Hello,

We service packaging lines, and we build the pick cells that we put into them. For the next series we need a two-axis pick robot with a wrist that turns and swivels, 60 a year. We fit our own motors, controller and fence.

It works in one vertical plane, over an area 750 mm wide and at least 340 mm high in the middle and 230 mm at the edges. It carries 3 kg, centred up to 50 mm off the tool face. The tool has to turn half a turn each way and tip level to either side, with 12 N m for the turn and 17 N m for the swivel. A cycle of 25 mm up, 305 mm across, 25 mm down and back should take 1 s at most, and repeat within 0.5 mm. An emergency stop can put 300 N downward on the tool face.

The robots hang close together. Without motors, each may be 1,150 mm wide in any working position, 360 mm deep and 65 kg. Our frame has level pads with four M12 screws: a rear pair 274 mm apart and, 25 mm in front of it, a pair 342 mm apart. Between the pads it is open above, and the robot may rise 250 mm there without motors.

Our motors run at 3,000 rpm and have brakes and absolute encoders. The main pair are 1.5 kW: pilot 110, four M8 on 130, shaft 24. The wrist pair are 750 W: pilot 80, four M6 on 100, shaft 19. Tools fit ISO 9409-1-31.5-4-M5.

The halls are dry but dusty, at 5 to 40 °C. Our fitters work on site with hand tools, and their commonest call-out is a broken moving cable.

Regards,
Cell engineering

## Design

**Reach within one plane**

The work lies in one plane and the cell allows 360 mm of depth. A three-arm delta that reaches 750 mm needs about that in depth too, so it is out. A portal is flat enough, but its cross axis carries the vertical axis with a motor, and cables that flex. I choose two arms side by side on a fixed head, each with a forearm down to a common platform.

The shoulders stand 250 apart and the platform's pivots 175. The arms are 330 from shoulder to elbow, the forearms 600. I put the top of the working area 480 below the shoulders. At the brief's lower corner, 710 below them, the far pivot is √(412.5² + 710²) = 821 from its shoulder. A 500 forearm would leave 9 mm before the arm is straight, where it loses its hold on the platform; 600 leaves 109.

Two parallelograms in series keep the platform level, from the head to a crank at the left elbow and from there to the platform. A third driven axis could do it, but would add a motor and an error. Each rod exists twice, before and behind the arm, so that it doesn't twist the joints.

For the cycle I take 2 g. Four lifts of 25 mm at 2√(s/a) = 0.071 s and two crossings at 0.25 s make 0.78 s; I plan on 0.85 s, so that the arms can settle. I estimate 85 N m at a shoulder for that. A 1.5 kW motor gives 4.8 N m, and 20:1 makes it 95 N m. The two-stage planetary gearbox is rated at 250 N m, and the controller must hold the motors to that. An emergency stop hung on one arm alone is 300 N × 0.33 m = 99 N m.

The arm's plane lies 53 behind the gearbox's output flange, so the gearbox bearings also carry a tilting moment; I want its supplier to confirm that. Seven M6 screws of class 12.9 hold the hub: 7 × 14 kN × 0.15 × 31.5 mm = 463 N m.

**Light arms, stiff pivots**

The arms are carbon tubes, 88 and 60 outside with 2 mm walls, bonded to 7075 ends. At 250 N m the arm tube sees 22 MPa, so stiffness and mass decide. A forearm tube weighs 255 g; in aluminium it would be 445 g.

Each elbow and platform pivot has two sealed 6005 bearings on a 25 mm steel pin, which is hollow except at the left elbow, where it also carries the cranks. One nut clamps inner rings, spacers and forearm eye into a single stack. The rear spacer is faced to suit at assembly, for a light preload. The rods run on sealed needle bearings and hardened shoulder bolts.

**Two wrist drives down one tube**

Wrist motors on the platform would be simplest, but their two reducers alone weigh 6.6 kg, over twice the payload, and their cables would move. So all four motors stand on the head and no cable flexes. Two telescoping shafts bring the turn and the swivel down, one inside the other, with universal joints on common centres.

Joints, fittings and buffers take 217 mm of the closed length. With the upper joint on the shoulder line, the telescope would have to close to 477, which leaves 260 of stroke where the brief wants 340. I raise the joint to 150 above the shoulders. The telescope then runs from 617 to 1,017 between its foam buffers, and works from 627 to 1,007.

The outer telescope turns the wrist. Eight ball-bearing rollers carry its torque onto a square aluminium tube. At the greatest lean the joints raise that to 12 / cos 31° = 14 N m: 14 N m / (4 × 13 mm) = 270 N on each of the four loaded ones. Bare aluminium would groove, so they run on bonded strips of spring-hard stainless steel. Eccentric bushes set the rollers.

The inner telescope is a 22 mm carbon quill with a 10 mm ball spline. With a 1:1 bevel pair in the wrist it would carry the whole 17 N m, and the spline shaft would wind up by 5.4° over the 427 mm that stand free at full reach. A worm set of 11:1 cuts the torque to 17 / 11 / 0.75 = 2.1 N m, and the wind-up seen at the tool to 0.06°. Its price is a swivel axis 25 mm beside the turning axis, and a fast quill. At the motors' 3,000 rpm a 3:1 reducer holds the quill to 1,000 rpm, against a first critical speed that I estimate at 1,400 with the telescope open.

On the head, planetary reducers of 10:1 for the turn and 3:1 for the swivel drive the two shafts through 1:1 spur gears. The motors' 2.4 N m becomes 24 and 7.2 N m, against the 12 and 2.1 needed. A set screw slides the turn's reducer until its teeth have 0.05 to 0.06 mm of play.

**Making sixty a year**

Sixty robots don't justify dies or patterns, so most metal pieces are milled or turned from bar and plate, and a few are cut from sheet or tube. The head is a 30 mm plate of 6061, 430 × 260, with a beam behind it that carries the rear rod's anchor, the posts of the upper stops and the back of the wrist drive. The platform is one milled block of 7075, which keeps its four bearing seats in line. Gearboxes, bearings, worm set, ball spline, inner joints and carbon tubes are bought.

**Putting it together and taking it apart**

Tubes are bonded in jigs that set length, line and twist. Lugs, gearboxes and adapters go onto the head plate, then arms, forearms, rear beam, cranks and rods, then the platform. The wrist is built on the bench with the whole inner shaft train on it and goes up through the platform. The outer telescope slides down over that train, and the wrist drive comes last.

On site, the pivots open with a hook spanner, at the left elbow once the cranks are off. For the outer telescope, the fitter takes off the wrist's reducers, the lid and the inner gear, undoes the joints' trunnions with a 5 mm hexagon key and lifts the wrist drive away. The inner joints are held by spring pins, which is bench work with a punch. Bonded arms are changed whole.

**Against the brief**

- Working area: met. It is 750 wide, 380 high in the middle (340 asked) and 255 at the edges (230 asked), where the far arm reaches its limit of 80° down.
- Payload and cycle: 0.85 s by calculation, against 1 s; to be tested with 3 kg. Gearbox losses of about 5% leave 90 of the 95 N m, too close to an estimated 85. The shoulder torque, motor rotors included, must be worked out and the motors' peak torque asked of the buyer.
- Repeatability of 0.5 mm: to be tested.
- Turn and tip: met. The turn is endless, and the swivel's stops stand at 92° each way, past the 90° asked.
- Wrist torques: met by the drives, with 24 N m for the turn's 12, and 7.2 for the 2.1 that the swivel's 17 asks. The worm set's own strength isn't shown and must be worked out before release; the quill's running speed is to be tested.
- 300 N at the tool face: missed so far. The shoulders hold this force alone, with 99 of 250 N m; what the robot's own moving mass adds in the stop is to be tested. A force of 300 N on 3 kg means a stop at 10 g. Scaled from the 85 N m at 2 g, it asks up to 85 × 10 / 2 = 425 N m, so the supplier must confirm that as the gearbox's emergency torque, or a stronger one of the same size goes in. The hub's screws hold 463 N m, only 9% more and on an assumed friction, so their grip is to be tested too. With the tool level the force asks 300 × 56 mm = 16.8 N m of the swivel, and the flange and yoke add about 0.5 N m at the same 10 g, so the limit of 17 is just missed. If the same force acts at a load centre 50 mm further out, it asks 32 N m. The worm set and yoke must therefore be worked out for 33 N m, own mass included, and the swivel's limit raised to that, which may cost a larger wrist. Until then a level tool may carry only 1 kg in trials, which asks 100 N × 106 mm + 0.5 = 11 N m even if the power fails and the brakes stop the arms.
- Width and depth: met, at about 1,020 mm over all working positions and 316 mm, against 1,150 and 360.
- Height above the pads: met, at 201 mm of the 250 allowed.
- Mass: about 55 kg by estimate, against 65; to be weighed.
- Frame, motor and tool faces: met. The lugs take M12 screws 274 and 342 apart, in rows 25 apart; the adapters have pilot 110 with M8 on 130 for shaft 24, and pilot 80 with M6 on 100 for shaft 19; the flange is a 31.5-4-M5.
- Dust, and 5 to 40 °C: the bearings of pivots and rods are sealed, but the roller tracks lie open as the telescope extends; both to be tested.
- Hand tools: met, except that the inner joints want a bench. I therefore supply the wrist with its inner shaft train as one spare, ready pinned, which is changed whole.
- Moving cables: met, there are none.

Some limits pass to the controller. It must keep to the working area, because from about 110 mm outside it the leaning telescope can meet a raised arm's hub. The lower arm stops have pads only 4 mm thick, since the front upper rod would meet its gearbox about a degree further on. Turning the wrist also moves the swivel, so those two motors are enabled and braked together. With the brakes released, the arms sink until the telescope rests on its buffers. That can crush a fitter, so two 25 mm ratchet straps come in the box. Before a brake is released or a motor comes off, each arm gets one, looped round its stop post behind the buffer and round an 8 mm steel bar across the elbow fork. It holds the arm up wherever a dead motor has left it; round the bare tube it would slide to the shoulder. The moving parts and a 3 kg load are about 16 kg, which puts at most 160 N × 0.33 m = 53 N m on one arm. The strap then passes about 100 mm from the shoulder and pulls with 530 N; it is rated for at least 2,500 N, and a sleeve guards it on the fork's edge. Near the ends of the working area the platform can still swing about 40 mm each way, until it hangs below an elbow. That can still pinch a hand, so the platform needs a tie of its own.

**Open points**

Not yet in the model below:

- Shoulder gearboxes, hub screws and swivel in the emergency stop: no release before all three are settled.
- A tie that holds the platform still in service: likewise before release.

design.py (build123d, millimetres) builds the pieces and their assembly, and ends with product, the parts list, where each made piece names the folder of its shop programs. Its other words: bodies: what moves as one, the first standing still; joins: how the copies of a body hold; joints: a tree, each at 0 in the pose drawn; stops: copies that meet at the end of a range; loops: pins that close a linkage; couples: gears, screws, belts and cables; order: each copy with the way it comes from, and how far; show: about six seconds of the product at work; stands: false if it is held, hung or bolted down; mounted: what a wall, door or bench holds; yearly: how many are made in a year; spec: the ratings, loads, sizes and flows of such a product; turn: leaves its place by turning; tools: tool points with their payload; unit: two parts of one bought reducer or screw. Part 1 of 4:

FILE: design.py
"""Planar parallel pick robot with a turn-and-swivel wrist: 750 wide working area, 3 kg, sold without motors."""
import math
from functools import cache

from build123d import *

# Heights count from the shoulder line; "out" counts from the plane of the arms toward the front.

# ---- Linkage
SHOULDER_X = 125
ARM, ARM_DROP = 329, 28  # the elbow lies below the tube's line
FOREARM = 600
PIVOT_X = 87.5
HIGH_PIN, LOW_PIN = (-50, 126), (126, 49)  # short sides of the two levelling parallelograms
RAISE, LOWER = 30, 80  # shoulder range from level
TURNED, TILT, SWIVEL = -45, 84, 92
ELBOW_X = SHOULDER_X + ARM
PLATFORM_H = -ARM_DROP - math.sqrt(FOREARM**2 - (ELBOW_X - PIVOT_X) ** 2)
ARM_SLANT = math.degrees(math.atan2(ARM_DROP, ARM))
FOREARM_SLANT = math.degrees(math.acos((ELBOW_X - PIVOT_X) / FOREARM))
HIGH_ROD = math.hypot(ARM, ARM_DROP)
LEAD_IN = 0.5
BOND = 0.2  # glue gap on the diameter
PITCH = {3: 0.5, 4: 0.7, 5: 0.8, 6: 1, 8: 1.25, 10: 1.5, 12: 1.75, 16: 2}
CORE = {3: 2.5, 4: 3.3, 5: 4.2, 6: 5, 8: 6.8, 10: 8.5, 12: 10.2, 16: 14}
CLEAR = {3: 3.4, 4: 4.5, 5: 5.5, 6: 6.6, 8: 9, 10: 11, 12: 13.5, 16: 17.5}
HEAD_ROOM = {4: 8, 5: 9.5, 6: 11, 16: 26}
SINK = {3: 6.72, 4: 8.96}  # ISO 10642 heads
FINE = {10: 1, 12: 1, 25: 1.5}  # pitch of the trunnions and of the bearing nuts
KM1, KM5 = (12, 22, 17, 4), (25, 38, 32, 7)  # DIN 981 nuts: thread, outside, face, height

# ---- Bearings: bore, outside, width, outside of the inner ring
B6005, B3003, B6814 = (25, 47, 12, 32), (17, 35, 14, 23), (70, 90, 10, 78)
B6801, B6802, B3001, B688, B686 = (12, 21, 5, 14.9), (15, 24, 5, 17.9), (12, 28, 12, 16.5), (8, 16, 5, 10.6), (6, 13, 5, 8.2)
B6800, B6802_FLANGE = (10, 19, 5, 12.9), (26, 1.1)
HK1214, BK0809 = (12, 16, 14), (8, 12, 9)
MAIN_SEAT, SWIVEL_SEAT, LID_SEAT = B6005[1] - 0.02, B6802[1] - 0.01, B6800[1] - 0.01  # ISO 286 N7
THIN_SEAT = B6801[1] + 0.02  # room for the retaining compound
EYE_SEAT, CUP_SEAT = (size[1] - 0.03 for size in (HK1214, BK0809))  # ISO 286 R7, as drawn cups ask in light metal
NIP = 0.3  # a clamped ring stands this far proud of its seat
DOWEL_GRIP = 0.02  # a pressed dowel's hole is reamed this far under

# ---- Head
PLATE_W, PLATE_TOP, PLATE_R, PLATE_T, PLATE_OUT = 430, 170, 90, 30, 90
FLANGE_D, FLANGE_T, FLANGE_CIRCLE, FLANGE_SCREWS, GEARBOX_PILOT = 145, 8, 135, 16, 110
GEARBOX_L, GEARBOX_NOSE, GEARBOX_SPIGOT = 81, 29, 80  # before and behind the mounting face
OUTPUT_CIRCLE, OUTPUT_PILOT, OUTPUT_PIN = 63, 40, 6  # ISO 9409-1-63
DOWEL_HEAD, DOWEL_LAND, DOWEL_SHANK, DOWEL_SHANK_L = 7, 1, 4, 6  # DIN 6321 C
ADAPTER_W, ADAPTER_T, ADAPTER_CORNER, ADAPTER_BORE = 122, 35, 162, 61
ADAPTER_CIRCLE, ADAPTER_CLOCK = 106, 30
MOTOR_PILOT, MOTOR_CIRCLE, MOTOR_SHAFT, CLAMP_D, CLAMP_X, CLAMP_Z = 110, 130, 24, 52, -19, 18
POST_AT, POST_D, POST_SEAT = (149, 106), 40, 3
ANCHOR_AT = (SHOULDER_X - HIGH_PIN[0], HIGH_PIN[1])
SPARE_STOP_AT, EYE_BOLT_AT, MARK_AT = (50, -60), (203, 75), (93, 75)
CAPPED_AT = [(40, 119), (40, 33)]
RELIEF_AT, RELIEF_SLANT, RELIEF_T = 72, 24, 7.5  # behind the lower corners, for the lower rod
ROW_H, ROW_STEP, ROW_N = 48, 30, 5
LABEL_W, LABEL_H, LABEL_T, LABEL_AT = 60, 46, 0.5, -32
LUG_X, LUG_OUT, LUG_T, LUG_R, LUG_FLARE = (122, 190), 64, 30, 18, 7
LUG_HOLES, LUG_SCREWS = [(171, 48), (137, 23)], (154, 180)
BEAM_T, BEAM_LOW, BEAM_TOP_X, BEAM_R = 15, 82, 85, 24
BUSH_SHANK, ANCHOR_BUSH, CRANK_BUSH = 14, (18, 12), (22, 8)  # outside, length of the shank
BUFFER_T, STOP_ALONG, STOP_L, STOP_W, STOP_H, PAD_T = 15, 62, 28, 20, 17, 4
STOP_KEY, STOP_KEY_T, STOP_SCREWS = (26, 14), 3, 14

# ---- Upper arm and forearm
TUBE_D, TUBE_WALL, PLUG_L, PLUG_BORE = 88, 2, 40, 78  # wall and plugs
HUB_OUT, HUB_T = PLATE_OUT - FLANGE_T - GEARBOX_NOSE, 11
HUB_WALL, HUB_COLLAR, HUB_END, HUB_WEB = 46, 78, 86, 8
ANVIL_FROM, ANVIL_OUT = 52, PLATE_OUT - PLATE_T - 1  # the hub's flat sides rise past the gearbox to cover the lower buffer
FORK_END, FORK_HALF, FORK_SLOT, FORK_R, FORK_ROOT, FORK_WEB = 52, 42, 27, 39, 36, 44
FORK_COLLAR, FORK_BLEND, FORK_CROWN, FORK_GAUGE = 48, 10, 42, (-32, 35)
STRAP_AT, STRAP_BAR, STRAP_BAR_L = (-20, 46), 8, 70  # a bar across the fork's slot, for the strap that holds the arm up in service
RING_D, RING_BORE, RING_T, RING_PILOT, RING_CIRCLE, RING_SCREWS = 69, 42, 6, 1, 60, 5
PIN_D, PIN_BORE, PIN_HEAD, COLLAR_D = B6005[0] - 0.02, 19, 2, 31  # ISO 286 g6: the pins slide in by hand, and a nut clamps rings, spacers and eye
PIN_TAIL, PIN_SLOT, SPACER_SEAT, NUT_RELIEF = 10, (4, 2), 3, (22.7, 2.5)
CRANK_PIN_HEAD, CRANK_PIN_AF = 6, 27
CHEEK_T = FORK_HALF - FORK_SLOT
RECESS = CHEEK_T - RING_PILOT - B6005[2]
FOREARM_D, FOREARM_WALL, END_L, END_BORE = 60, 2, 74, 50
END_HALF, END_EYE, END_RAMP, END_BACK, END_THROAT, END_BLANK = 18, 22, 54, 35, 2, 76

# ---- Levelling linkage
ROD_D, ROD_WALL, ROD_END_L, ROD_PLUG, ROD_EYE, ROD_RAMP, ROD_BLANK = 18, 1, 37, 25, 11, 30, 27
LOW_ROD_OUT, HIGH_ROD_OUT, ROD_SIDE = 57, 106, HK1214[2] / 2 + 1  # ROD_SIDE: half an eye and one thrust washer
BOLT_AF, BOLT_HEAD, BOLT_THREAD, BOLT_PLAY = 17, 3.5, 10, 0.1
CRANK_IN, CRANK_T, CRANK_HUB, CRANK_HIGH, CRANK_RIM, CRANK_BLEND, CRANK_LIP = LOW_ROD_OUT + ROD_SIDE, 14, 29, 14, 5, 20, 2
CRANK_WINDOWS, WINDOW_R = [[(-19, 92), (0.5, 45), (15, 77)], [(47, 63), (32, 32), (79, 49)]], 12
CRANK_GAUGES = [(-35, 109), (103, 48)]
CRANK_RING_T, CRANK_RING_BORE, CRANK_CIRCLE, CRANK_CLOCK = 4.5, 32, 46, 103
CRANK_OUT = CRANK_IN + CRANK_LIP + B3003[2]

# ---- Platform; heights from its pivots
CHEEK_R, CHEEK_IN, CHEEK_OUT, CHEEK_THIN_X, POCKET_R, FLOOR_R = 38, LOW_ROD_OUT + ROD_SIDE, 75, 57.5, 10.5, 6.5
CHEEK_THICK_IN = CHEEK_OUT - CHEEK_T
FLOOR_TOP, FLOOR_X, FLOOR_BORE = -17, 50, 85
WINDOW, WINDOW_CORNER = [(-47, FLOOR_TOP + 1), (47, FLOOR_TOP + 1), (54, 31), (-54, 31)], 10
PLATFORM_PIN = (LOW_PIN[0] - PIVOT_X, LOW_PIN[1])
NOTCH_X, NOTCH_W, NOTCH_OUT, NOTCH_H = 8, 45, 67.5, 46  # for the lower rods, when they lie flattest
BLANKED_AT = (-8, -33)
TURN_RING_D, TURN_RING_T, TURN_CIRCLE = 112, 4, 101

# ---- Telescopes; lengths from the nearer cardan's centre
LOW_CARDAN, HIGH_CARDAN = 3, 150  # above the platform's pivots and above the shoulders
SPAN = HIGH_CARDAN - PLATFORM_H - LOW_CARDAN
CUP_D, CUP_BORE, PRONG_R, CUP_RIM, CUP_FLOOR, CUP_BASE, CUP_HOLE = 82, 64, 11, 28.5, 35, 41, 30
PRONG_TIP, PRONG_TAPER = 76, 4  # the tips taper, and pass the other fork's rim and floor at every lean that the arms can give
GIMBAL_D, GIMBAL_BORE, GIMBAL_T, GIMBAL_FLOOR, KNOCK_OUT = 60, 42, 18, 22, 5
TRUNNION_AT, TRUNNION_HEAD, TRUNNION_THREAD, TRUNNION_KEY, TRUNNION_PLAY = 38.8, (14, 1.5), 10, (5, 3.5), 0.08
SHELL_D, SHELL_WALL, SOCKET_TOP, SOCKET_D = 65, 2, 73, 74
SLEEVE_FROM, SLEEVE_STEP, SLEEVE_TO, SLEEVE_D, SLEEVE_TOP_D = 328, 408, 540, 72, 78
SHELL_TO = 478
SQUARE, SQUARE_WALL, SQUARE_R, SQUARE_TO, SQUARE_PLUG, PISTON_L = 40, 2, 3, 551, 30, 15
SQUARE_PLAY = 0.5  # for the extruded tube's scatter
FOOT_D, FOOT_T, FOOT_BORE, PISTON_CIRCLE = 59.5, 5, 28, 50.5  # the plug in the square tube's end
CUSHION_D, CUSHION_T = 58, 20  # buffers of the telescope: one ring as it closes, two as it opens
CAGE_T, CAGE_SPIGOT, CAGE_CIRCLE, EAR_W, EAR_H, AXLE_H, SHIM = 6, 19, 69.5, 20, 15, 8, 0.5
SHORTEST = SQUARE_TO + FOOT_T + CUSHION_T + CUP_BASE  # spans at which the buffers touch
LONGEST = SQUARE_TO - PISTON_L - 2 * CUSHION_T + SLEEVE_TO - CAGE_SPIGOT
TRACK_T, TRACK_LEG, TRACK_GAP = 0.6, 8, 1  # steel tracks for the rollers, on the square tube's corners
TRACK_R, TRACK_OUT = SQUARE_R + BOND / 2, SQUARE / 2 + BOND / 2 + TRACK_T
TRACK_EDGE = SQUARE / 2 - SQUARE_R - TRACK_LEG
TRACK_FROM, TRACK_TO = CUP_BASE + TRACK_GAP, SQUARE_TO - PISTON_L - 2 * CUSHION_T - TRACK_GAP
AXLE_R = TRACK_OUT + B686[1] / 2 - 0.02  # lightly preloaded
THROW, ECCENTRIC_AF, ECCENTRIC_HEAD, ECCENTRIC_L, ECCENTRIC_BORE = 0.3, 8, 2, 4.8, 4.1  # sets each roller to the tube
CROSS_D, CROSS_HALF, CROSS_SEAT, CROSS_PIN_AT, CROSS_PIN, STUB = 22, 24, 12, 18, 3, 10  # DIN 808, 10 x 22 x 48
SPLINE_TO, NUT_D, NUT_L, HOLDER_D, HOLDER_BORE, HOLDER_TOP, HOLDER_L = 522, 21, 33, 25, 17, 562, 38
QUILL_D, QUILL_WALL, QUILL_FROM, QUILL_PLUG = 22, 1, 28, 30  # stiff against whirl, with room for the spline shaft's free end to swing
VENT_D, VENT_DEPTH = 2, 8

# ---- Wrist drive on the head
BOX_W, BOX_HALF, BOX_LOW, BOX_STEP, BOX_TOP, BOX_FRONT, BOX_BACK = 150, 109, 194, 232, 260, 76, 95
LEG_X, LEG_TAPER = 55, 6
RIB_W, RIB_LOW, RIB_NOSE = 24, 197, 8
ROOM_W, ROOM_HALF, ROOM_FRONT, ROOM_SHELF, ROOM_FLOOR, ROOM_R = 104, 90, 72, 238, 221, 16
FOOT_X, FOOT_Y, FOOT_GRIP = 62, (-68, PLATE_OUT - BEAM_T / 2), 37
LID_T, LID_SCREWS, LID_PINS, LID_LIP = 14, [(x, y) for x in (-64, 64) for y in (-97, 0, 97)], [(-64, -40), (64, 50)], 1.5
LID_HOLE = 16.5
MODULE, TEETH, FACE, BACKLASH = 1.25, 44, 10, 0.05
CENTRES = MODULE * TEETH
MESH_TRAVEL, MESH_SET, MESH_SCREW_H = 0.3, 0.06, 9  # a set screw slides the turn's reducer along its seat, until the teeth have 0.05 to 0.06 of play
LOW_MESH, HIGH_MESH, PINION_HUB, OUTER_HUB = 230, 249, 30, 39
PINION_L = HIGH_MESH + FACE - LOW_MESH
REDUCER_W, REDUCER_FLANGE, REDUCER_L, REDUCER_NOTCH, REDUCER_CIRCLE, REDUCER_PILOT, REDUCER_SHAFT, REDUCER_SPIGOT = 100, 27, 58, 32.5, 120, 80, 20, 70
REDUCER_NOSE = BOX_TOP + LID_T - HIGH_MESH - FACE
CAP_W, CAP_STEP, CAP_TOP_W, CAP_T, CAP_BORE, CAP_CIRCLE, CAP_CLOCK = 102, 22, 96, 39, 64, 94, 28
PORT_D, PORT_DEPTH, PORT_X, PORT_Z = 12, 41, -24, 11
PORT_FLANGE, PORT_FLANGE_T = 22, 1.5
PORT_SHANK, PORT_WALL, PORT_GRIP = 7, 1, 0.3
SMALL_PILOT, SMALL_CIRCLE, SMALL_SHAFT = 80, 100, 19  # face for a 750 W servo
SHOULDER_RATIO, TURN_RATIO, SWIVEL_RATIO = 20, 10, 3
KEYS = {2: (14, 1.2, 1), 3: (8, 1.8, 1.4), 5: (20, 3, 2.3), 6: (20, 3.5, 2.8), 8: (18, 4, 3.3)}  # DIN 6885 width: length, depth in shaft and hub
KEY_H = {8: 7}  # the others are square

# ---- Wrist; heights from the platform's pivots, x toward the swivel axis
SWIVEL_X, SWIVEL_H, SWING = 25, -74, 41
NECK_D, NECK_LOW, NECK_PILOT, NECK_RECESS, NECK_CIRCLE, NECK_ANGLES = 76, -44, 44, 3, 59, (78, 140, 220, 282)  # screwed from below, past the yoke
WRIST_HALF, WRIST_FRONT, WRIST_LOW = 16, 44.5, -99
RIM_ROOM, HUB_ROOM, MESH_ROOM, WHEEL_FLOOR, MESH_FLOOR, WORM_ROOM, FOOT_ROOM = (14, 42), (21.4, 27), (14, 34.5), 10, 5, 21, (13.5, 9.5)
COVER_T, COVER_TOP, COVER_SCREWS, GASKET_T, GASKET_GAP = 3, -46, (24, 36), 1, 0.85
WORM_MODULE, STARTS, WHEEL_TEETH, WORM_L, WORM_BORE, WORM_NECK, WORM_SHIM = 1.5, 2, 22, 20, 8, 15, 2
WHEEL_FACE, WHEEL_HUB, WHEEL_SIDE, WORM_PLAY = 12, 24, 10.5, 0.02
WHEEL_SHIM = 0.3  # a pack on each side, gauged at assembly: they centre the wheel on the worm and leave the swivel bearings a trace of play
WHEEL_HALF = WHEEL_SIDE - WHEEL_SHIM
WHEEL_D, WORM_PITCH = WORM_MODULE * WHEEL_TEETH, math.pi * WORM_MODULE
WORM_D = 2 * SWIVEL_X - WHEEL_D
WORM_HEAD, WORM_FOOT = NECK_RECESS - CHEEK_R - B3001[2], SWIVEL_H - WORM_L / 2 - WORM_SHIM
WORM_CAP_T, WORM_CAP_BORE, WORM_CAP_CIRCLE = 3, 24, 35
YOKE_IN, YOKE_T, YOKE_HUB, YOKE_SHOULDER, YOKE_FOOT, YOKE_L, YOKE_SQUARE, YOKE_SCREW = 16.5, 8, 15, 21, 13.5, 42, 10, 8
YOKE_SLIT, PINCH_AT, PINCH_ROOM = 2, (11, -15), 12.4
LIMIT_R, LIMIT_PIN, LIMIT_L = 19, 6, 16
TOOL_D, TOOL_T, TOOL_CIRCLE, TOOL_RECESS, TOOL_PIN = 55, 14, 31.5, 20, 5  # ISO 9409-1-31.5-4-M5
HANG = round(-PLATFORM_H - SWIVEL_H + (YOKE_L + TOOL_T) * math.cos(math.radians(TILT)) + TOOL_D / 2 * math.sin(math.radians(TILT)), 1)  # shoulder line above the lowest point

LOW = (Align.CENTER, Align.CENTER, Align.MIN)
HIGH = (Align.CENTER, Align.CENTER, Align.MAX)
OVER, ROUND, ALONG, ACROSS = Rot(180, 0, 0), Rot(0, 180, 0), Rot(0, 90, 0), Rot(-90, 0, 0)


def polar(radius, degrees):
    return radius * math.cos(math.radians(degrees)), radius * math.sin(math.radians(degrees))


def circle_of(diameter, count, first=0):
    return [polar(diameter / 2, first + k * 360 / count) for k in range(count)]


def pair(*points):
    return [(s * x, y) for x, y in points for s in (-1, 1)]


def half_section(*corners):
    """(radius, z) round a turned section, from corners (diameter, z) or (diameter, z, chamfer)."""
    spots, points = [Vector(c[0] / 2, c[1]) for c in corners], []
    for k, (corner, spot) in enumerate(zip(corners, spots)):
        beside = (spots[k - 1], spots[(k + 1) % len(spots)]) if len(corner) > 2 else ()
        points += [spot + (other - spot).normalized() * corner[2] for other in beside] or [spot]
    return [(p.X, p.Y) for p in points]


def sleeve(bore, outside, low, high, chamfer=LEAD_IN):
    return half_section((bore, low, chamfer), (outside, low, chamfer), (outside, high, chamfer), (bore, high, chamfer))


def spun(section):
    return Solid.revolve(Face(Wire.make_polygon([(r, 0, z) for r, z in section])), 360, Axis.Z)


def point_of(d):
    return d / 2 / math.tan(math.radians(59))


def hole(*steps, pointed=False):
    """Cuts a hole of steps (diameter, depth) down from each current location."""
    if pointed:
        floor = steps[-1][1] + point_of(steps[-1][0])
    else:
        floor = steps[-1][1]
    add(spun([(0, 0), *[(d / 2, -z) for d, z in steps], (0, -floor)]), mode=Mode.SUBTRACT)


def drilled(d, depth, pointed=False):
    hole((d, 0), (d, depth), pointed=pointed)


def seat(d, depth, lead=LEAD_IN):
    hole((d + 2 * lead, 0), (d, lead), (d, depth))


def tapped(m, depth, core=None):
    """A thread; its core hole runs three pitches further, or to the depth given."""
    hole((m, 0), (m, depth), (CORE[m], depth), (CORE[m], core or depth + 3 * PITCH[m]), pointed=True)


def counterbored(m, sunk, depth):
    hole((HEAD_ROOM[m], 0), (HEAD_ROOM[m], sunk), (CLEAR[m], sunk), (CLEAR[m], depth))


def countersunk(m, depth):
    hole((SINK[m], 0), (CLEAR[m], (SINK[m] - CLEAR[m]) / 2), (CLEAR[m], depth))


def keyway(width, shaft, z):
    """Cuts a closed keyway on the +x side of a shaft along z."""
    length, depth, _ = KEYS[width]
    with BuildSketch(Plane.YZ.offset(shaft / 2 - depth)) as slot:
        with Locations((0, z)):
            SlotOverall(length, width, rotation=90)
    extrude(slot.sketch, width, mode=Mode.SUBTRACT)


def keyed_bore(width, bore):
    with BuildSketch() as bore_and_slot:
        Circle(bore / 2)
        Rectangle(bore / 2 + KEYS[width][2], width, align=(Align.MIN, Align.CENTER))
    extrude(bore_and_slot.sketch, 40, both=True, mode=Mode.SUBTRACT)


def wrapped(*circles):
    """The outline that a band takes round circles (x, y, radius), given anticlockwise."""
    touches = []
    for (x, y, r), (u, v, s) in zip(circles, circles[1:] + circles[:1]):
        normal = math.degrees(math.atan2(v - y, u - x) - math.acos((r - s) / math.hypot(u - x, v - y)))
        touches.append((normal, Vector(x, y) + polar(r, normal), Vector(u, v) + polar(s, normal)))
    edges = []
    for (x, y, r), (before, _, start), (after, end, onward) in zip(circles, touches[-1:] + touches[:-1], touches):
        edges += [Edge.make_three_point_arc(start, Vector(x, y) + polar(r, before + (after - before) % 360 / 2), end), Edge.make_line(end, onward)]
    return Face(Wire(edges))


def near(sketch, *points):
    return [sketch.vertices().sort_by_distance((x, y, 0))[0] for x, y in points]


def turned(section):
    with BuildPart() as piece:
        with BuildSketch(Plane.XZ):
            Polygon(*section, align=None)
        revolve(axis=Axis.Z)
    return piece.part


def tooth_wheel(module, teeth):
    """Involute teeth of 20 degrees, with one on +x."""
    pitch, pressure = module * teeth / 2, math.radians(20)
    base, root, tip = pitch * math.cos(pressure), pitch - 1.25 * module, pitch + module
    involute = lambda a: math.tan(a) - a
    half = lambda r: math.degrees(math.pi / 2 / teeth - BACKLASH / 2 / pitch + involute(pressure) - involute(math.acos(min(base / r, 1))))
    start, step, edges = max(base, root), 360 / teeth, []
    radii = (start, (start + tip) / 2, tip)
    for k in range(teeth):
        up, down = ([polar(r, k * step + s * half(r)) for r in radii] for s in (-1, 1))
        edges += [Edge.make_three_point_arc(*up), Edge.make_line(up[2], down[2]), Edge.make_three_point_arc(*down[::-1])]
        gap = [down[0], *([polar(root, k * step + half(root)), polar(root, (k + 1) * step - half(root))] if root < base else []), polar(start, (k + 1) * step - half(start))]
        edges += [Edge.make_line(a, b) for a, b in zip(gap, gap[1:])]
    return Face(Wire(edges))


# ================================================================ head
STOPS = [Pos(s * SHOULDER_X, 0) * Rot(0, 0, -s * LOWER) * Pos(s * STOP_ALONG, -TUBE_D / 2 - PAD_T - STOP_W / 2) for s in (-1, 1)]  # y toward the lowered arm
BUFFER_D = 2 * (POST_AT[1] * math.cos(math.radians(RAISE)) - (POST_AT[0] - SHOULDER_X) * math.sin(math.radians(RAISE))) - TUBE_D
LUG_H_AT = PLATE_TOP - LUG_T / 2


def make_head_plate():
    with BuildPart() as plate:
        with BuildSketch() as face:
            with Locations((0, PLATE_TOP)):
                Rectangle(PLATE_W, PLATE_TOP + PLATE_R, align=(Align.CENTER, Align.MAX))
            fillet(face.vertices().group_by(Axis.Y)[0], PLATE_R)
        extrude(amount=-PLATE_T)
        with Locations(*pair((SHOULDER_X, 0))):
            drilled(FLANGE_D + 3, FLANGE_T)
            with Locations((0, 0, -FLANGE_T)):
                seat(GEARBOX_PILOT, PLATE_T)
                with PolarLocations(FLANGE_CIRCLE / 2, FLANGE_SCREWS):
                    tapped(5, 13.5)
        with Locations(*[hand * Pos(SHOULDER_X, 0, 0) * Rot(0, 0, -RELIEF_SLANT) * Pos(RELIEF_AT, 0, side * PLATE_T) for hand, side in ((Pos(), -1), (ROUND, 1))]):
            Box(PLATE_R, 2 * PLATE_R, 2 * RELIEF_T, align=(Align.MIN, Align.CENTER, Align.CENTER), mode=Mode.SUBTRACT)
        with Locations(*pair(POST_AT, SPARE_STOP_AT)):
            counterbored(16, 16.5, PLATE_T)
        with Locations(*pair(ANCHOR_AT)):  # the right one serves a mirrored robot
            seat(BUSH_SHANK, PLATE_T)
        with Locations(*pair(EYE_BOLT_AT)):
            tapped(10, 16)
        with Locations(*pair(*CAPPED_AT)):
            tapped(8, 16)
        with Locations((0, ROW_H)), GridLocations(ROW_STEP, 0, ROW_N, 1):
            tapped(6, 14)
        with Locations(*pair(MARK_AT)):
            drilled(2, 4, pointed=True)
        with Locations(*pair(*[(x, LUG_H_AT) for x in LUG_SCREWS])):
            drilled(CLEAR[10], PLATE_T)
        with Locations(*[Pos(x, y, -PLATE_T) * OVER for x, y in pair(POST_AT)]):
            seat(POST_D, POST_SEAT)
        with BuildSketch(Plane.XY.offset(-PLATE_T)), Locations(*STOPS):
            SlotOverall(*(size + 0.1 for size in STOP_KEY))
        extrude(amount=STOP_KEY_T + 0.5, mode=Mode.SUBTRACT)
        with Locations(*[stop * Pos(0, 0, STOP_KEY_T + 0.5 - PLATE_T) * OVER for stop in STOPS]), GridLocations(STOP_SCREWS, 0, 2, 1):
            tapped(6, 13)
        with Locations(*[Pos(x, PLATE_TOP, -PLATE_OUT - FOOT_Y[0]) * Rot(-90, 0, 0) for x in (-FOOT_X, FOOT_X)]):
            tapped(6, 15)
    return plate.part


def make_mounting_lug():
    inner, outer = LUG_X
    with BuildPart() as lug:
        with BuildSketch() as plan:
            Polygon((inner - LUG_FLARE - 1, 0), (outer + LUG_FLARE + 1, 0), (outer + LUG_FLARE + 1, 1), (outer, 1), (outer, LUG_OUT), (inner, LUG_OUT), (inner, 1), (inner - LUG_FLARE - 1, 1), align=None)
            fillet(near(plan, (inner, LUG_OUT), (outer, LUG_OUT)), LUG_R)
            fillet(near(plan, (inner, 1), (outer, 1)), LUG_FLARE)
            with Locations(*LUG_HOLES):  # M12 into the machine's frame
                Circle(CLEAR[12] / 2, mode=Mode.SUBTRACT)
        extrude(amount=LUG_T / 2, both=True)
        with Locations(*[Pos(x, 0, 0) * Rot(90, 0, 0) for x in LUG_SCREWS]):
            tapped(10, 23)
    return lug.part


def make_motor_adapter():
    with BuildPart() as adapter:
        with BuildSketch():
            Rectangle(ADAPTER_W, ADAPTER_W)
            Circle(ADAPTER_CORNER / 2, mode=Mode.INTERSECT)
            Circle(ADAPTER_BORE / 2, mode=Mode.SUBTRACT)
        extrude(amount=ADAPTER_T)
        with Locations(OVER):
            seat(GEARBOX_SPIGOT, 4)
        with Locations((0, 0, ADAPTER_T)):
            seat(MOTOR_PILOT, 5)
            with PolarLocations(MOTOR_CIRCLE / 2, 4, 45):
                tapped(8, 16)
            with PolarLocations(ADAPTER_CIRCLE / 2, 4, ADAPTER_CLOCK):
                counterbored(6, 17, ADAPTER_T)
        with Locations(Pos(CLAMP_X, -ADAPTER_W / 2, CLAMP_Z) * Rot(90, 0, 0)):  # port for the clamp screw
            drilled(10, ADAPTER_W / 2 - 12)
    return adapter.part


def make_rating_plate():
    with BuildPart() as label:
        Box(LABEL_W, LABEL_H, LABEL_T, align=LOW)
    return label.part


POST_L = 2 * PLATE_OUT - PLATE_T - BEAM_T + 2 * POST_SEAT
POST = half_section((0, 0), (POST_D - 0.1, 0, LEAD_IN), (POST_D - 0.1, POST_L, LEAD_IN), (0, POST_L))


def make_stop_post():
    with BuildPart() as post:
        with BuildSketch(Plane.XZ):
            Polygon(*POST, align=None)
        revolve(axis=Axis.Z)
        with Locations((0, 0, POST_L)):
            tapped(16, 28)
        with Locations(OVER):
            tapped(10, 21)
    return post.part


def make_upper_buffer():
    with BuildPart() as ring:
        with BuildSketch():
            Circle(BUFFER_D / 2)
            Circle(0.95 * POST_D / 2, mode=Mode.SUBTRACT)  # stretched on
        extrude(amount=BUFFER_T)
    return ring.part


def make_stop_block():
    """Keyed into the back of the head plate; it carries the lower buffer."""
    with BuildPart() as block:
        Box(STOP_L, STOP_W, STOP_H, align=HIGH)
        with BuildSketch():
            SlotOverall(*STOP_KEY)
        extrude(amount=STOP_KEY_T)
        with Locations(Pos(0, 0, -STOP_H) * OVER), GridLocations(STOP_SCREWS, 0, 2, 1):
            counterbored(6, 6.5, STOP_H + STOP_KEY_T)
    return block.part


def make_lower_buffer():
    """Thin and hard: it stops the arm before the front upper rod meets its gearbox."""
    with BuildPart() as pad:
        Box(STOP_L, STOP_H - 1, PAD_T, align=LOW)  # 90 Shore A
    return pad.part


def make_rear_beam():
    (px, py), (ax, ay) = POST_AT, ANCHOR_AT
    with BuildPart() as beam:
        with BuildSketch():
            add(wrapped((-px, BEAM_LOW + BEAM_R, BEAM_R + 2), (px, BEAM_LOW + BEAM_R, BEAM_R + 2), (ax, ay, 15), (BEAM_TOP_X, PLATE_TOP - BEAM_R, BEAM_R), (-BEAM_TOP_X, PLATE_TOP - BEAM_R, BEAM_R), (-ax, ay, 15)))
        extrude(amount=BEAM_T)
        with Locations(*[(x, y, BEAM_T) for x, y in pair(POST_AT)]):
            seat(POST_D, POST_SEAT)
            drilled(CLEAR[10], BEAM_T)
        with Locations(*[Pos(x, y) * OVER for x, y in pair(ANCHOR_AT)]):
            seat(BUSH_SHANK, BEAM_T)
        with Locations(*[Pos(x, PLATE_TOP, BEAM_T / 2) * Rot(-90, 0, 0) for x in (-FOOT_X, FOOT_X)]):
            tapped(6, 15)
    return beam.part


def bush_section(height, outside, shank):
    return half_section((0, -shank), (BUSH_SHANK + 0.04, -shank, LEAD_IN), (BUSH_SHANK + 0.04, 0), (outside, 0), (outside, height, LEAD_IN), (0, height))


ANCHOR_BUSH_H, CRANK_BUSH_H, BUSH_THREAD = HIGH_ROD_OUT - ROD_SIDE - PLATE_OUT, HIGH_ROD_OUT - ROD_SIDE - CRANK_IN - CRANK_T, 13
CRANK_BUSH_L = CRANK_BUSH_H + CRANK_BUSH[1]


def bush(height, outside, shank, thread):
    with BuildPart() as piece:
        with BuildSketch(Plane.XZ):
            Polygon(*bush_section(height, outside, shank), align=None)
        revolve(axis=Axis.Z)
        with Locations((0, 0, height)):
            tapped(8, thread, core=height + shank + 1)
    return piece.part


def make_anchor_bush():
    return bush(ANCHOR_BUSH_H, *ANCHOR_BUSH, BUSH_THREAD)


def make_crank_bush():
    """Tapped through: a screw from behind draws its shoulder onto the crank."""
    return bush(CRANK_BUSH_H, *CRANK_BUSH, CRANK_BUSH_L)


# ================================================================ arms
PLUG_D = TUBE_D - 2 * TUBE_WALL - BOND
OUTPUT_SCREWS = circle_of(OUTPUT_CIRCLE, 8)[1:]
ON_DOWEL = Pos(OUTPUT_CIRCLE / 2, 0, HUB_OUT)


def make_shoulder_hub():
    """Cranked, so that the leaning telescope passes behind its flange."""
    with BuildPart() as hub:
        with BuildSketch(Plane.XY.offset(HUB_OUT)):
            Circle(TUBE_D / 2)
            Rectangle(HUB_WALL, TUBE_D, align=(Align.MIN, Align.CENTER))
        extrude(amount=-HUB_T)
        with BuildSketch(Plane.YZ.offset(HUB_WALL)):
            Circle(TUBE_D / 2)
            Rectangle(TUBE_D, HUB_OUT, align=(Align.CENTER, Align.MIN))
        extrude(amount=HUB_COLLAR - HUB_WALL)
        with Locations((ANVIL_FROM, 0, 0)):
            Box(HUB_COLLAR - ANVIL_FROM, TUBE_D, ANVIL_OUT, align=(Align.MIN, Align.CENTER, Align.MIN))
        with BuildSketch():
            Polygon((HUB_COLLAR, 0), (HUB_END + PLUG_L, 0), (HUB_END + PLUG_L, PLUG_D / 2 - LEAD_IN), (HUB_END + PLUG_L - LEAD_IN, PLUG_D / 2), (HUB_END, PLUG_D / 2), (HUB_END, TUBE_D / 2), (HUB_COLLAR, TUBE_D / 2), align=None)
        revolve(axis=Axis.X)
        with Locations(Plane.YZ.offset(HUB_END + PLUG_L)):
            drilled(PLUG_BORE, HUB_END + PLUG_L - HUB_WALL - HUB_WEB)
        add(spun(half_section((0, HUB_OUT), (OUTPUT_PILOT - 0.03, HUB_OUT), (OUTPUT_PILOT - 0.03, HUB_OUT + 4, LEAD_IN), (0, HUB_OUT + 4))))
        with Locations(*[Pos(x, y, HUB_OUT - HUB_T) * OVER for x, y in OUTPUT_SCREWS]):
            counterbored(6, 6, HUB_T)
        with Locations(ON_DOWEL):  # the pilot centres the hub, the dowel only clocks it
            seat(DOWEL_SHANK - DOWEL_GRIP, HUB_T, lead=0.3)
    return hub.part


def bearing_nest():
    """A 6005 goes through the cheek, against a ring that five screws draw to its inner face."""
    seat(MAIN_SEAT, CHEEK_T)
    with PolarLocations(RING_CIRCLE / 2, RING_SCREWS, 90):
        countersunk(4, CHEEK_T)


def make_elbow_fork():
    """Round like the tube above its line, square below it."""
    top, low, radius, tube_line = ARM_DROP + TUBE_D / 2 + 1, ARM_DROP - TUBE_D / 2 - 1, TUBE_D / 2, Axis((0, ARM_DROP, 0), (1, 0, 0))
    with BuildPart() as fork:
        with BuildSketch() as side:
            add(wrapped((0, 0, FORK_R), (-FORK_CROWN, top - 15, 15), (-FORK_CROWN - 2, low + 6, 4)))
            Polygon((-FORK_END, low), (-FORK_ROOT, low), (-FORK_CROWN, top), (-FORK_END, top), align=None)
            fillet(near(side, (-FORK_CROWN - 2, low)), 10.5)
        extrude(amount=FORK_HALF, both=True)
        with Locations((-FORK_ROOT, 0, 0)):
            Box(2 * TUBE_D, 2 * TUBE_D, 2 * FORK_SLOT, align=(Align.MIN, Align.CENTER, Align.CENTER), mode=Mode.SUBTRACT)
        with BuildSketch(Plane.YZ.offset(-FORK_COLLAR)):
            with Locations((ARM_DROP, 0)):
                Circle(radius)
                Rectangle(TUBE_D, TUBE_D, align=(Align.MAX, Align.CENTER))
        extrude(amount=2 * FORK_COLLAR, mode=Mode.INTERSECT)
        with BuildSketch(), Locations((-FORK_COLLAR, ARM_DROP)):
            Polygon((0, radius), (FORK_BLEND, radius + FORK_BLEND), (FORK_BLEND, TUBE_D), (0, TUBE_D), align=None)
        revolve(axis=tube_line, mode=Mode.SUBTRACT)
        with BuildSketch(), Locations((-FORK_END, ARM_DROP)):
            Polygon((FORK_END - FORK_COLLAR, 0), (FORK_END - FORK_COLLAR, radius), (0, radius), (0, PLUG_D / 2), (LEAD_IN - PLUG_L, PLUG_D / 2), (-PLUG_L, PLUG_D / 2 - LEAD_IN), (-PLUG_L, 0), align=None)
        revolve(axis=tube_line)
        with Locations(Pos(-FORK_END - PLUG_L, ARM_DROP) * Rot(0, -90, 0)):
            drilled(PLUG_BORE, FORK_END + PLUG_L - FORK_WEB - 4)
        with Locations(Pos(0, 0, FORK_HALF), ROUND * Pos(0, 0, FORK_HALF)):
            bearing_nest()
        with Locations((*STRAP_AT, FORK_HALF)):
            drilled(STRAP_BAR - DOWEL_GRIP, 2 * FORK_HALF)
        with Locations(Pos(*FORK_GAUGE, FORK_HALF), Pos(*FORK_GAUGE, -FORK_HALF) * OVER):  # for the calibration fixture
            drilled(4, 8, pointed=True)
    return fork.part


PIVOT_RING = half_section((RING_BORE, -RING_T, LEAD_IN), (RING_D, -RING_T, LEAD_IN), (RING_D, 0), (B6005[1] - 0.1, 0), (B6005[1] - 0.1, RING_PILOT, 0.3), (RING_BORE, RING_PILOT))
RING = sleeve(RING_BORE, RING_D + 3, 0, TURN_RING_T, 0.3)


def make_pivot_ring():
    with BuildPart() as ring:
        with BuildSketch(Plane.XZ):
            Polygon(*PIVOT_RING, align=None)
        revolve(axis=Axis.Z)
        with PolarLocations(RING_CIRCLE / 2, RING_SCREWS, 90):
            drilled(4, RING_T)
    return ring.part


def screwed_ring(section, top, circle, count, m, first=90):
    with BuildPart() as ring:
        with BuildSketch(Plane.XZ):
            Polygon(*section, align=None)
        revolve(axis=Axis.Z)
        with Locations((0, 0, top)), PolarLocations(circle / 2, count, first):
            countersunk(m, top)
    return ring.part


def make_bearing_ring():
    return screwed_ring(RING, TURN_RING_T, RING_CIRCLE, RING_SCREWS, 4)


def nut_relief(z, seat=PIN_D, thread=PIN_D):
    """Corners of the relief between an M25 thread and its seat; it lies under the ring whose face is at z."""
    inner = z - math.copysign(NUT_RELIEF[1], z)
    return [(thread, z), (NUT_RELIEF[0], z), (NUT_RELIEF[0], inner), (seat, inner)]


def pin_section(half):
    """A head in front and a thread behind."""
    head, tail = half + PIN_HEAD, -half - PIN_TAIL
    return half_section((PIN_BORE, tail, LEAD_IN), (PIN_D, tail, 1.2), *nut_relief(-half), (PIN_D, half), (COLLAR_D, half), (COLLAR_D, head, LEAD_IN), (PIN_BORE, head, LEAD_IN))


ELBOW_HALF, PIVOT_HALF = FORK_HALF - RECESS, CHEEK_OUT - RECESS
# The rear spacer of each pivot is faced to suit at assembly, for a light preload
ELBOW_SPACER, PIVOT_SPACER = (sleeve(B6005[0] + 0.1, COLLAR_D, END_HALF - SPACER_SEAT, half - B6005[2]) for half in (ELBOW_HALF, PIVOT_HALF))
CRANK_PIN_HALF, CRANK_SEAT = CRANK_OUT - 0.2, CRANK_IN + CRANK_LIP


def crank_pin_section(stock=0.0):
    end, middle, neck, tail, head = B3003[0] + stock, PIN_D + stock, NUT_RELIEF[0], -ELBOW_HALF - PIN_TAIL, ELBOW_HALF + CRANK_PIN_HEAD
    return half_section((0, -CRANK_PIN_HALF), (end, -CRANK_PIN_HALF, LEAD_IN + stock / 2), (end, -CRANK_SEAT), (neck, -CRANK_SEAT, 0.3), (neck, tail - 1.2), (PIN_D, tail), *nut_relief(-ELBOW_HALF, middle),
                        (middle, ELBOW_HALF), (COLLAR_D, ELBOW_HALF), (COLLAR_D, head, LEAD_IN), (neck, head), (neck, CRANK_SEAT, 0.3), (end, CRANK_SEAT), (end, CRANK_PIN_HALF, LEAD_IN + stock / 2), (0, CRANK_PIN_HALF))


def hollow_pin(half):
    with BuildPart() as pin:
        with BuildSketch(Plane.XZ):
            Polygon(*pin_section(half), align=None)
        revolve(axis=Axis.Z)
        with Locations((0, 0, -half - PIN_TAIL)):  # holds the pin while its nut is tightened
            Box(COLLAR_D, *PIN_SLOT, align=LOW, mode=Mode.SUBTRACT)
    return pin.part


def make_elbow_pin():
    return hollow_pin(ELBOW_HALF)


def make_platform_pin():
    return hollow_pin(PIVOT_HALF)


def make_elbow_spacer():
    return turned(ELBOW_SPACER)


def make_pivot_spacer():
    return turned(PIVOT_SPACER)


def make_crank_pin():
    with BuildPart() as pin:
        with BuildSketch(Plane.XZ):
            Polygon(*crank_pin_section(), align=None)
        revolve(axis=Axis.Z)
        Box(2 * COLLAR_D, CRANK_PIN_AF, 3 * CRANK_PIN_HALF, mode=Mode.INTERSECT)  # spanner flats on its head
        with Locations(Pos(0, 0, CRANK_PIN_HALF), OVER * Pos(0, 0, CRANK_PIN_HALF)):
            tapped(10, 19, core=55)
    return pin.part


END_PLUG = FOREARM_D - 2 * FOREARM_WALL - BOND
END_SECTION = half_section((0, -END_EYE - 2), (END_BLANK, -END_EYE - 2), (END_BLANK, 31), (FOREARM_D, END_L - 4), (FOREARM_D, END_L), (END_PLUG, END_L),
                           (END_PLUG, END_L + PLUG_L, LEAD_IN), (END_BORE, END_L + PLUG_L), (END_BORE, END_L + 2), (0, END_L + 2))
ROD_PLUG_D = ROD_D - 2 * ROD_WALL - BOND
ROD_END_SECTION = half_section((0, -ROD_EYE - 1.5), (ROD_BLANK, -ROD_EYE - 1.5), (ROD_BLANK, 22), (ROD_D, ROD_END_L - 3), (ROD_D, ROD_END_L), (ROD_PLUG_D, ROD_END_L),
                               (ROD_PLUG_D, ROD_END_L + ROD_PLUG, LEAD_IN), (0, ROD_END_L + ROD_PLUG))


def flatten(half, ramp):
    """Cuts two flats that run out at 45 degrees."""
    with BuildSketch(Plane.XZ) as flats:
        Polygon((-50, half), (ramp, half), (ramp + 20, half + 20), (-50, half + 20), align=None)
        mirror(about=Plane.XZ)
    extrude(flats.sketch, 50, both=True, mode=Mode.SUBTRACT)


def make_forearm_end():
    """Its neck is cranked outward, so that the elbow folds to 35 degrees."""
    with BuildPart() as end:
        with BuildSketch():
            Polygon(*[(x, r) for r, x in END_SECTION], align=None)
        revolve(axis=Axis.X)
        with BuildSketch() as side:
            add(wrapped((0, 0, END_EYE), (12, 9 - END_BACK, 9)))
            Polygon((12, -END_BACK), (END_L + PLUG_L, -END_BACK), (END_L + PLUG_L, END_BACK), (END_L + 6, END_BACK), (47, END_THROAT), (12, END_THROAT), align=None)
            fillet(near(side, (47, END_THROAT), (END_EYE, END_THROAT)), 10)
        extrude(amount=END_BLANK, both=True, mode=Mode.INTERSECT)
        flatten(END_HALF, END_RAMP)
        with Locations(Pos(0, 0, END_HALF), OVER * Pos(0, 0, END_HALF)):
            seat(COLLAR_D + 0.3, SPACER_SEAT)  # centres a spacer until the pin is in
            with Locations((0, 0, -SPACER_SEAT)):
                seat(B6005[0], END_HALF)
    return end.part


# ================================================================ levelling linkage
def make_rod_end():
    with BuildPart() as end:
        with BuildSketch():
            Polygon(*[(x, r) for r, x in ROD_END_SECTION], align=None)
        revolve(axis=Axis.X)
        with BuildSketch() as side:
            Circle(ROD_EYE)
            Polygon((0, -ROD_D / 2), (ROD_END_L - 5, -ROD_D / 2), (ROD_END_L - 2, -ROD_EYE), (ROD_END_L + ROD_PLUG, -ROD_EYE), (ROD_END_L + ROD_PLUG, 12), (ROD_END_L + 3, 12), (24, 2), (0, 2), align=None)
            fillet(near(side, (24, 2), (ROD_EYE, 2), (6.3, -ROD_D / 2)), 5)
        extrude(amount=ROD_D, both=True, mode=Mode.INTERSECT)
        flatten(HK1214[2] / 2, ROD_RAMP)
        with Locations((0, 0, HK1214[2] / 2)):
            seat(EYE_SEAT, HK1214[2])
    return end.part


BOLT_JOURNAL, BOLT_D = 2 * ROD_SIDE + BOLT_PLAY, HK1214[0] - 0.01
THREAD_RELIEF = 2
UNDERCUTS = ((8, -THREAD_RELIEF / 2, THREAD_RELIEF), (BOLT_D, BOLT_JOURNAL - 0.5, 1))  # half-round, for the thread and the grinding wheel: diameter, place, width


def bolt_section(stock=0.0):
    return half_section((0, -BOLT_THREAD), (8, -BOLT_THREAD, 0.9), (8, 0), (BOLT_D + stock, 0, 0.3), (BOLT_D + stock, BOLT_JOURNAL),
                        (19.4, BOLT_JOURNAL), (19.4, BOLT_JOURNAL + BOLT_HEAD - 1.2), (BOLT_AF - 2, BOLT_JOURNAL + BOLT_HEAD), (0, BOLT_JOURNAL + BOLT_HEAD))


def make_rod_bolt():
    """Its shoulder seats on a ring from 8 to 11.4; it is tightened to 8 N m, with thread lock."""
    with BuildPart() as bolt:
        with BuildSketch(Plane.XZ):
            Polygon(*bolt_section(), align=None)
        revolve(axis=Axis.Z)
        with BuildSketch():
            RegularPolygon(BOLT_AF / 2, 6, major_radius=False)
        extrude(amount=2 * BOLT_JOURNAL, both=True, mode=Mode.INTERSECT)
        for d, z, width in UNDERCUTS:
            with Locations((0, 0, z)):
                Torus(d / 2, width / 2, mode=Mode.SUBTRACT)
    return bolt.part


def make_front_crank():
    with BuildPart() as crank:
        with BuildSketch() as side:
            add(wrapped((0, 0, CRANK_RIM), (*LOW_PIN, CRANK_RIM), (*HIGH_PIN, CRANK_RIM)))
            Circle(CRANK_HUB)
            with Locations(HIGH_PIN):
                Circle(CRANK_HIGH)
            with Locations(LOW_PIN):
                Circle(ROD_EYE)
            fillet(near(side, (-16, 24), (28, 6), (-50, 111), (-36, 124), (119, 40), (119, 56)), CRANK_BLEND)
            for corners in CRANK_WINDOWS:
                add(wrapped(*[(x, y, WINDOW_R) for x, y in corners]), mode=Mode.SUBTRACT)
            with Locations(*CRANK_GAUGES):
                Circle(2, mode=Mode.SUBTRACT)
            with Locations(LOW_PIN):
                Circle(8 / 2, mode=Mode.SUBTRACT)
            Circle(B3003[1] / 2 - 2, mode=Mode.SUBTRACT)
        extrude(amount=CRANK_T)
        with Locations((0, 0, CRANK_T)):
            seat(B3003[1], CRANK_T - CRANK_LIP)
            with PolarLocations(CRANK_CIRCLE / 2, RING_SCREWS, CRANK_CLOCK):
                tapped(3, 7)
            with Locations(HIGH_PIN):
                seat(BUSH_SHANK, CRANK_BUSH[1] + 0.5)
                drilled(CLEAR[8], CRANK_T)
    return crank.part


def make_rear_crank():
    with BuildPart() as crank:
        add(make_front_crank())
        mirror(about=Plane.XY, mode=Mode.REPLACE)
    return crank.part


CRANK_RING_RECESS = CRANK_LIP - NIP
CRANK_RING = half_section((B3003[1] + 0.02, 0, 0.3), (2 * CRANK_HUB, 0), (2 * CRANK_HUB, CRANK_RING_T, LEAD_IN), (CRANK_RING_BORE, CRANK_RING_T), (CRANK_RING_BORE, CRANK_RING_RECESS), (B3003[1] + 0.02, CRANK_RING_RECESS))


def make_crank_ring():
    return screwed_ring(CRANK_RING, CRANK_RING_T, CRANK_CIRCLE, RING_SCREWS, 3, CRANK_CLOCK)


# ================================================================ platform
def make_platform():
    with BuildPart() as platform:
        with BuildSketch():
            add(wrapped((-PIVOT_X, 0, CHEEK_R), (PIVOT_X, 0, CHEEK_R), (*PLATFORM_PIN, ROD_EYE)))
            with BuildSketch(mode=Mode.SUBTRACT) as window:
                Polygon(*WINDOW, align=None)
                fillet(window.vertices(), WINDOW_CORNER)
            with Locations(PLATFORM_PIN):
                Circle(8 / 2, mode=Mode.SUBTRACT)
        extrude(amount=CHEEK_OUT, both=True)
        with BuildSketch(Plane.XZ.offset(-FLOOR_TOP)):
            Rectangle(4 * PIVOT_X, 2 * CHEEK_THICK_IN)
            RectangleRounded(2 * CHEEK_THIN_X, 2 * CHEEK_IN, POCKET_R)
        extrude(amount=-3 * CHEEK_R, mode=Mode.SUBTRACT)
        with BuildSketch(Plane.XZ.offset(-NOTCH_H)), Locations((NOTCH_X, 0)):
            RectangleRounded(NOTCH_W, 2 * NOTCH_OUT, POCKET_R)
        extrude(amount=-CHEEK_R, mode=Mode.SUBTRACT)
        with BuildSketch(Plane.XZ):
            with Locations(*pair((FLOOR_X + PIVOT_X / 2, 0))):
                RectangleRounded(PIVOT_X, 2 * CHEEK_THICK_IN, FLOOR_R)
        extrude(amount=CHEEK_R, mode=Mode.SUBTRACT)
        with Locations(*[side * Pos(x, 0, CHEEK_OUT) for side in (Pos(), ROUND) for x in (-PIVOT_X, PIVOT_X)]):
            bearing_nest()
        with Locations(Plane.XZ.offset(CHEEK_R)):
            seat(B6814[1], B6814[2] - NIP)
            drilled(FLOOR_BORE, CHEEK_R + FLOOR_TOP)
            with PolarLocations(TURN_CIRCLE / 2, 4, 45):
                tapped(4, 10, core=CHEEK_R + FLOOR_TOP)
        with Locations((*BLANKED_AT, CHEEK_OUT)):  # a spare thread, closed by a screw
            tapped(4, 9.5)
    return platform.part


TURN_RING = sleeve(FLOOR_BORE, TURN_RING_D, 0, TURN_RING_T, 0.3)


def make_turn_ring():
    return screwed_ring(TURN_RING, TURN_RING_T, TURN_CIRCLE, 4, 4, 45)


# ================================================================ telescopes
def cup(*back):
    """Section of a cardan fork about its centre: the cup, then the corners behind it."""
    return half_section((CUP_BORE, CUP_FLOOR), (CUP_BORE, -PRONG_R - 1), (PRONG_TIP, -PRONG_R - 1), (CUP_D, -PRONG_TAPER), *back)

def prongs():
    """Cuts a cup down to two prongs on the x axis, tapped for the trunnions."""
    with BuildSketch(Plane.YZ) as waste:
        with Locations((0, CUP_RIM)):
            Rectangle(CUP_D + 20, CUP_D, align=(Align.CENTER, Align.MAX))
        with Locations((0, CUP_RIM)):
            SlotCenterToCenter(2 * CUP_RIM, 2 * PRONG_R, rotation=90, mode=Mode.SUBTRACT)
        fillet(near_local(waste, (-PRONG_R, CUP_RIM), (PRONG_R, CUP_RIM)), 8)
        Circle(TRUNNION_THREAD / 2)
    extrude(waste.sketch, CUP_D, both=True, mode=Mode.SUBTRACT)
    with Locations(*[spoke * Pos(0, 0, CUP_D / 2) for spoke in SPOKES[:2]]):
        drilled(TRUNNION_HEAD[0] + 0.5, CUP_D / 2 - TRUNNION_AT)


def near_local(sketch, *points):
    return [sketch.sketch_local.vertices().sort_by_distance((x, y, 0))[0] for x, y in points]


SHELL_SEAT = SHELL_D + BOND
LOWER_FORK = cup((CUP_D, CUP_BASE), (SOCKET_D, SOCKET_TOP, 1), (SHELL_SEAT, SOCKET_TOP, LEAD_IN), (SHELL_SEAT, CUP_BASE), (CUP_HOLE, CUP_BASE), (CUP_HOLE, CUP_FLOOR))
UPPER_FORK = cup((CUP_D, CUP_BASE, 2), (50, CUP_BASE), (50, CUP_BASE + SQUARE_PLUG), (CUP_HOLE, CUP_BASE + SQUARE_PLUG), (CUP_HOLE, CUP_FLOOR))
DRIVE_TOP = ROOM_FLOOR + NIP  # of the drive fork's two bearings
DRIVE_SEAT, NUT_AT = DRIVE_TOP - 2 * B6005[2] - HIGH_CARDAN, LOW_MESH + FACE - HIGH_CARDAN
DRIVE_END = NUT_AT + KM5[3] + 0.5
DRIVE_FORK = cup((CUP_D, CUP_BASE, 2), (COLLAR_D, CUP_BASE), (COLLAR_D, DRIVE_SEAT), (B6005[0], DRIVE_SEAT), *nut_relief(NUT_AT, B6005[0], KM5[0])[::-1],
                 (KM5[0], DRIVE_END, 1), (14, DRIVE_END), (14, CUP_FLOOR + B6801[2] + 1), (18.5, CUP_FLOOR + B6801[2] + 1), (18.5, CUP_FLOOR + B6801[2]), (THIN_SEAT, CUP_FLOOR + B6801[2]), (THIN_SEAT, CUP_FLOOR, LEAD_IN))
WRIST_BASE = LOW_CARDAN + CHEEK_R
WRIST_SEAT = WRIST_BASE + NIP - B6814[2]
WRIST_FORK = cup((CUP_D, WRIST_SEAT - 0.5), (B6814[3] - 1, WRIST_SEAT - 0.5), (B6814[3] - 1, WRIST_SEAT), (B6814[0], WRIST_SEAT), (B6814[0], WRIST_BASE, LEAD_IN), (NECK_PILOT, WRIST_BASE, LEAD_IN), (NECK_PILOT, CUP_FLOOR))
OUTER_KEY_AT = (DRIVE_TOP - HIGH_CARDAN + NUT_AT) / 2
NECK_SCREWS = [polar(NECK_CIRCLE / 2, a) for a in NECK_ANGLES]


def make_lower_fork():
    with BuildPart() as fork:
        with BuildSketch(Plane.XZ):
            Polygon(*LOWER_FORK, align=None)
        revolve(axis=Axis.Z)
        prongs()
    return fork.part


def square_plug(z):
    """Cuts a round plug to the inside of the square tube, from z upward."""
    with BuildSketch(Plane.XY.offset(z)) as waste:
        Circle(CUP_D)
        RectangleRounded(SQUARE - 2 * SQUARE_WALL - SQUARE_PLAY, SQUARE - 2 * SQUARE_WALL - SQUARE_PLAY, SQUARE_R, mode=Mode.SUBTRACT)
    extrude(waste.sketch, SQUARE_PLUG, mode=Mode.SUBTRACT)


def make_upper_fork():
    with BuildPart() as fork:
        with BuildSketch(Plane.XZ):
            Polygon(*UPPER_FORK, align=None)
        revolve(axis=Axis.Z)
        prongs()
        square_plug(CUP_BASE)
    return fork.part


def make_drive_fork():
    with BuildPart() as fork:
        with BuildSketch(Plane.XZ):
            Polygon(*DRIVE_FORK, align=None)
        revolve(axis=Axis.Z)
        prongs()
        keyway(8, B6005[0], OUTER_KEY_AT)
    return fork.part


def make_wrist_fork():
    with BuildPart() as fork:
        with BuildSketch(Plane.XZ):
            Polygon(*WRIST_FORK, align=None)
        revolve(axis=Axis.Z)
        prongs()
        with Locations(*[Pos(y, x, CUP_FLOOR) * OVER for x, y in NECK_SCREWS]):
            drilled(4, WRIST_BASE - CUP_FLOOR)
    return fork.part


GIMBAL = half_section((GIMBAL_BORE, -GIMBAL_T / 2, 3), (GIMBAL_D, -GIMBAL_T / 2, 1.5), (GIMBAL_D, GIMBAL_T / 2, 1.5), (GIMBAL_BORE, GIMBAL_T / 2, 3))
SPOKES = [Rot(0, 0, a) * Rot(0, 90, 0) for a in (0, 180, 90, 270)]


def make_cardan_ring():
    """Each needle cup is pressed onto a floor, which takes the side thrust; a hole behind it lets it be driven out."""
    with BuildPart() as ring:
        with BuildSketch(Plane.XZ):
            Polygon(*GIMBAL, align=None)
        revolve(axis=Axis.Z)
        with Locations(*[spoke * Pos(0, 0, GIMBAL_D / 2) for spoke in SPOKES]):
            seat(CUP_SEAT, GIMBAL_D / 2 - GIMBAL_FLOOR, lead=1)
            drilled(KNOCK_OUT, (GIMBAL_D - GIMBAL_BORE) / 2 + 1)
    return ring.part


TRUNNION_D, TRUNNION_NECK = BK0809[0] - 0.005, (8.6, 1.5)  # ISO 286 h5
TRUNNION_TIP, TRUNNION_STEP = GIMBAL_FLOOR + 1 + TRUNNION_PLAY - TRUNNION_AT, CUP_BORE / 2 - TRUNNION_AT


def trunnion_section(stock=0.0):
    (head, top), (neck, relief), tip = TRUNNION_HEAD, TRUNNION_NECK, TRUNNION_TIP - stock / 2
    return half_section((0, tip), (TRUNNION_D + stock, tip, LEAD_IN), (TRUNNION_D + stock, TRUNNION_STEP), (TRUNNION_THREAD, TRUNNION_STEP, 0.7), (TRUNNION_THREAD, -relief), (neck, -relief), (neck, 0), (head, 0), (head, top, 0.3), (0, top))


def make_trunnion():
    """Screwed through a prong until its head seats, with thread lock."""
    key, socket = TRUNNION_KEY
    with BuildPart() as trunnion:
        with BuildSketch(Plane.XZ):
            Polygon(*trunnion_section(), align=None)
        revolve(axis=Axis.Z)
        with Locations((0, 0, TRUNNION_STEP - 0.5)):  # for the grinding wheel
            Torus(TRUNNION_D / 2, 0.5, mode=Mode.SUBTRACT)
        with BuildSketch(Plane.XY.offset(TRUNNION_HEAD[1])):
            RegularPolygon(key / 2, 6, major_radius=False)
        extrude(amount=-socket, mode=Mode.SUBTRACT)
        with Locations((0, 0, TRUNNION_HEAD[1])):
            drilled(key - 0.1, socket + 1, pointed=True)
    return trunnion.part


SHELL_BORE = SHELL_D - 2 * SHELL_WALL
SLEEVE = half_section((SHELL_SEAT, SLEEVE_FROM, LEAD_IN), (SLEEVE_D, SLEEVE_FROM, 1.2), (SLEEVE_D, SLEEVE_STEP - 6), (SLEEVE_TOP_D, SLEEVE_STEP), (SLEEVE_TOP_D, SLEEVE_TO, LEAD_IN),
                      (SHELL_BORE, SLEEVE_TO, LEAD_IN), (SHELL_BORE, SHELL_TO), (SHELL_SEAT, SHELL_TO))


def make_guide_sleeve():
    with BuildPart() as guide:
        with BuildSketch(Plane.XZ):
            Polygon(*SLEEVE, align=None)
        revolve(axis=Axis.Z)
        with Locations((0, 0, SLEEVE_TO)), PolarLocations(CAGE_CIRCLE / 2, 4, 45):
            tapped(4, 10)
    return guide.part


CAGE = half_section((SQUARE, -CAGE_SPIGOT), (SHELL_BORE - 0.1, -CAGE_SPIGOT, LEAD_IN), (SHELL_BORE - 0.1, 0), (SLEEVE_TOP_D, 0), (SLEEVE_TOP_D, CAGE_T + EAR_H, LEAD_IN), (SQUARE, CAGE_T + EAR_H))
AXLES = [Rot(0, 0, a) * Pos(AXLE_R, 0, CAGE_T + AXLE_H) * Rot(90, 0, 0) for a in (0, 90, 180, 270)]
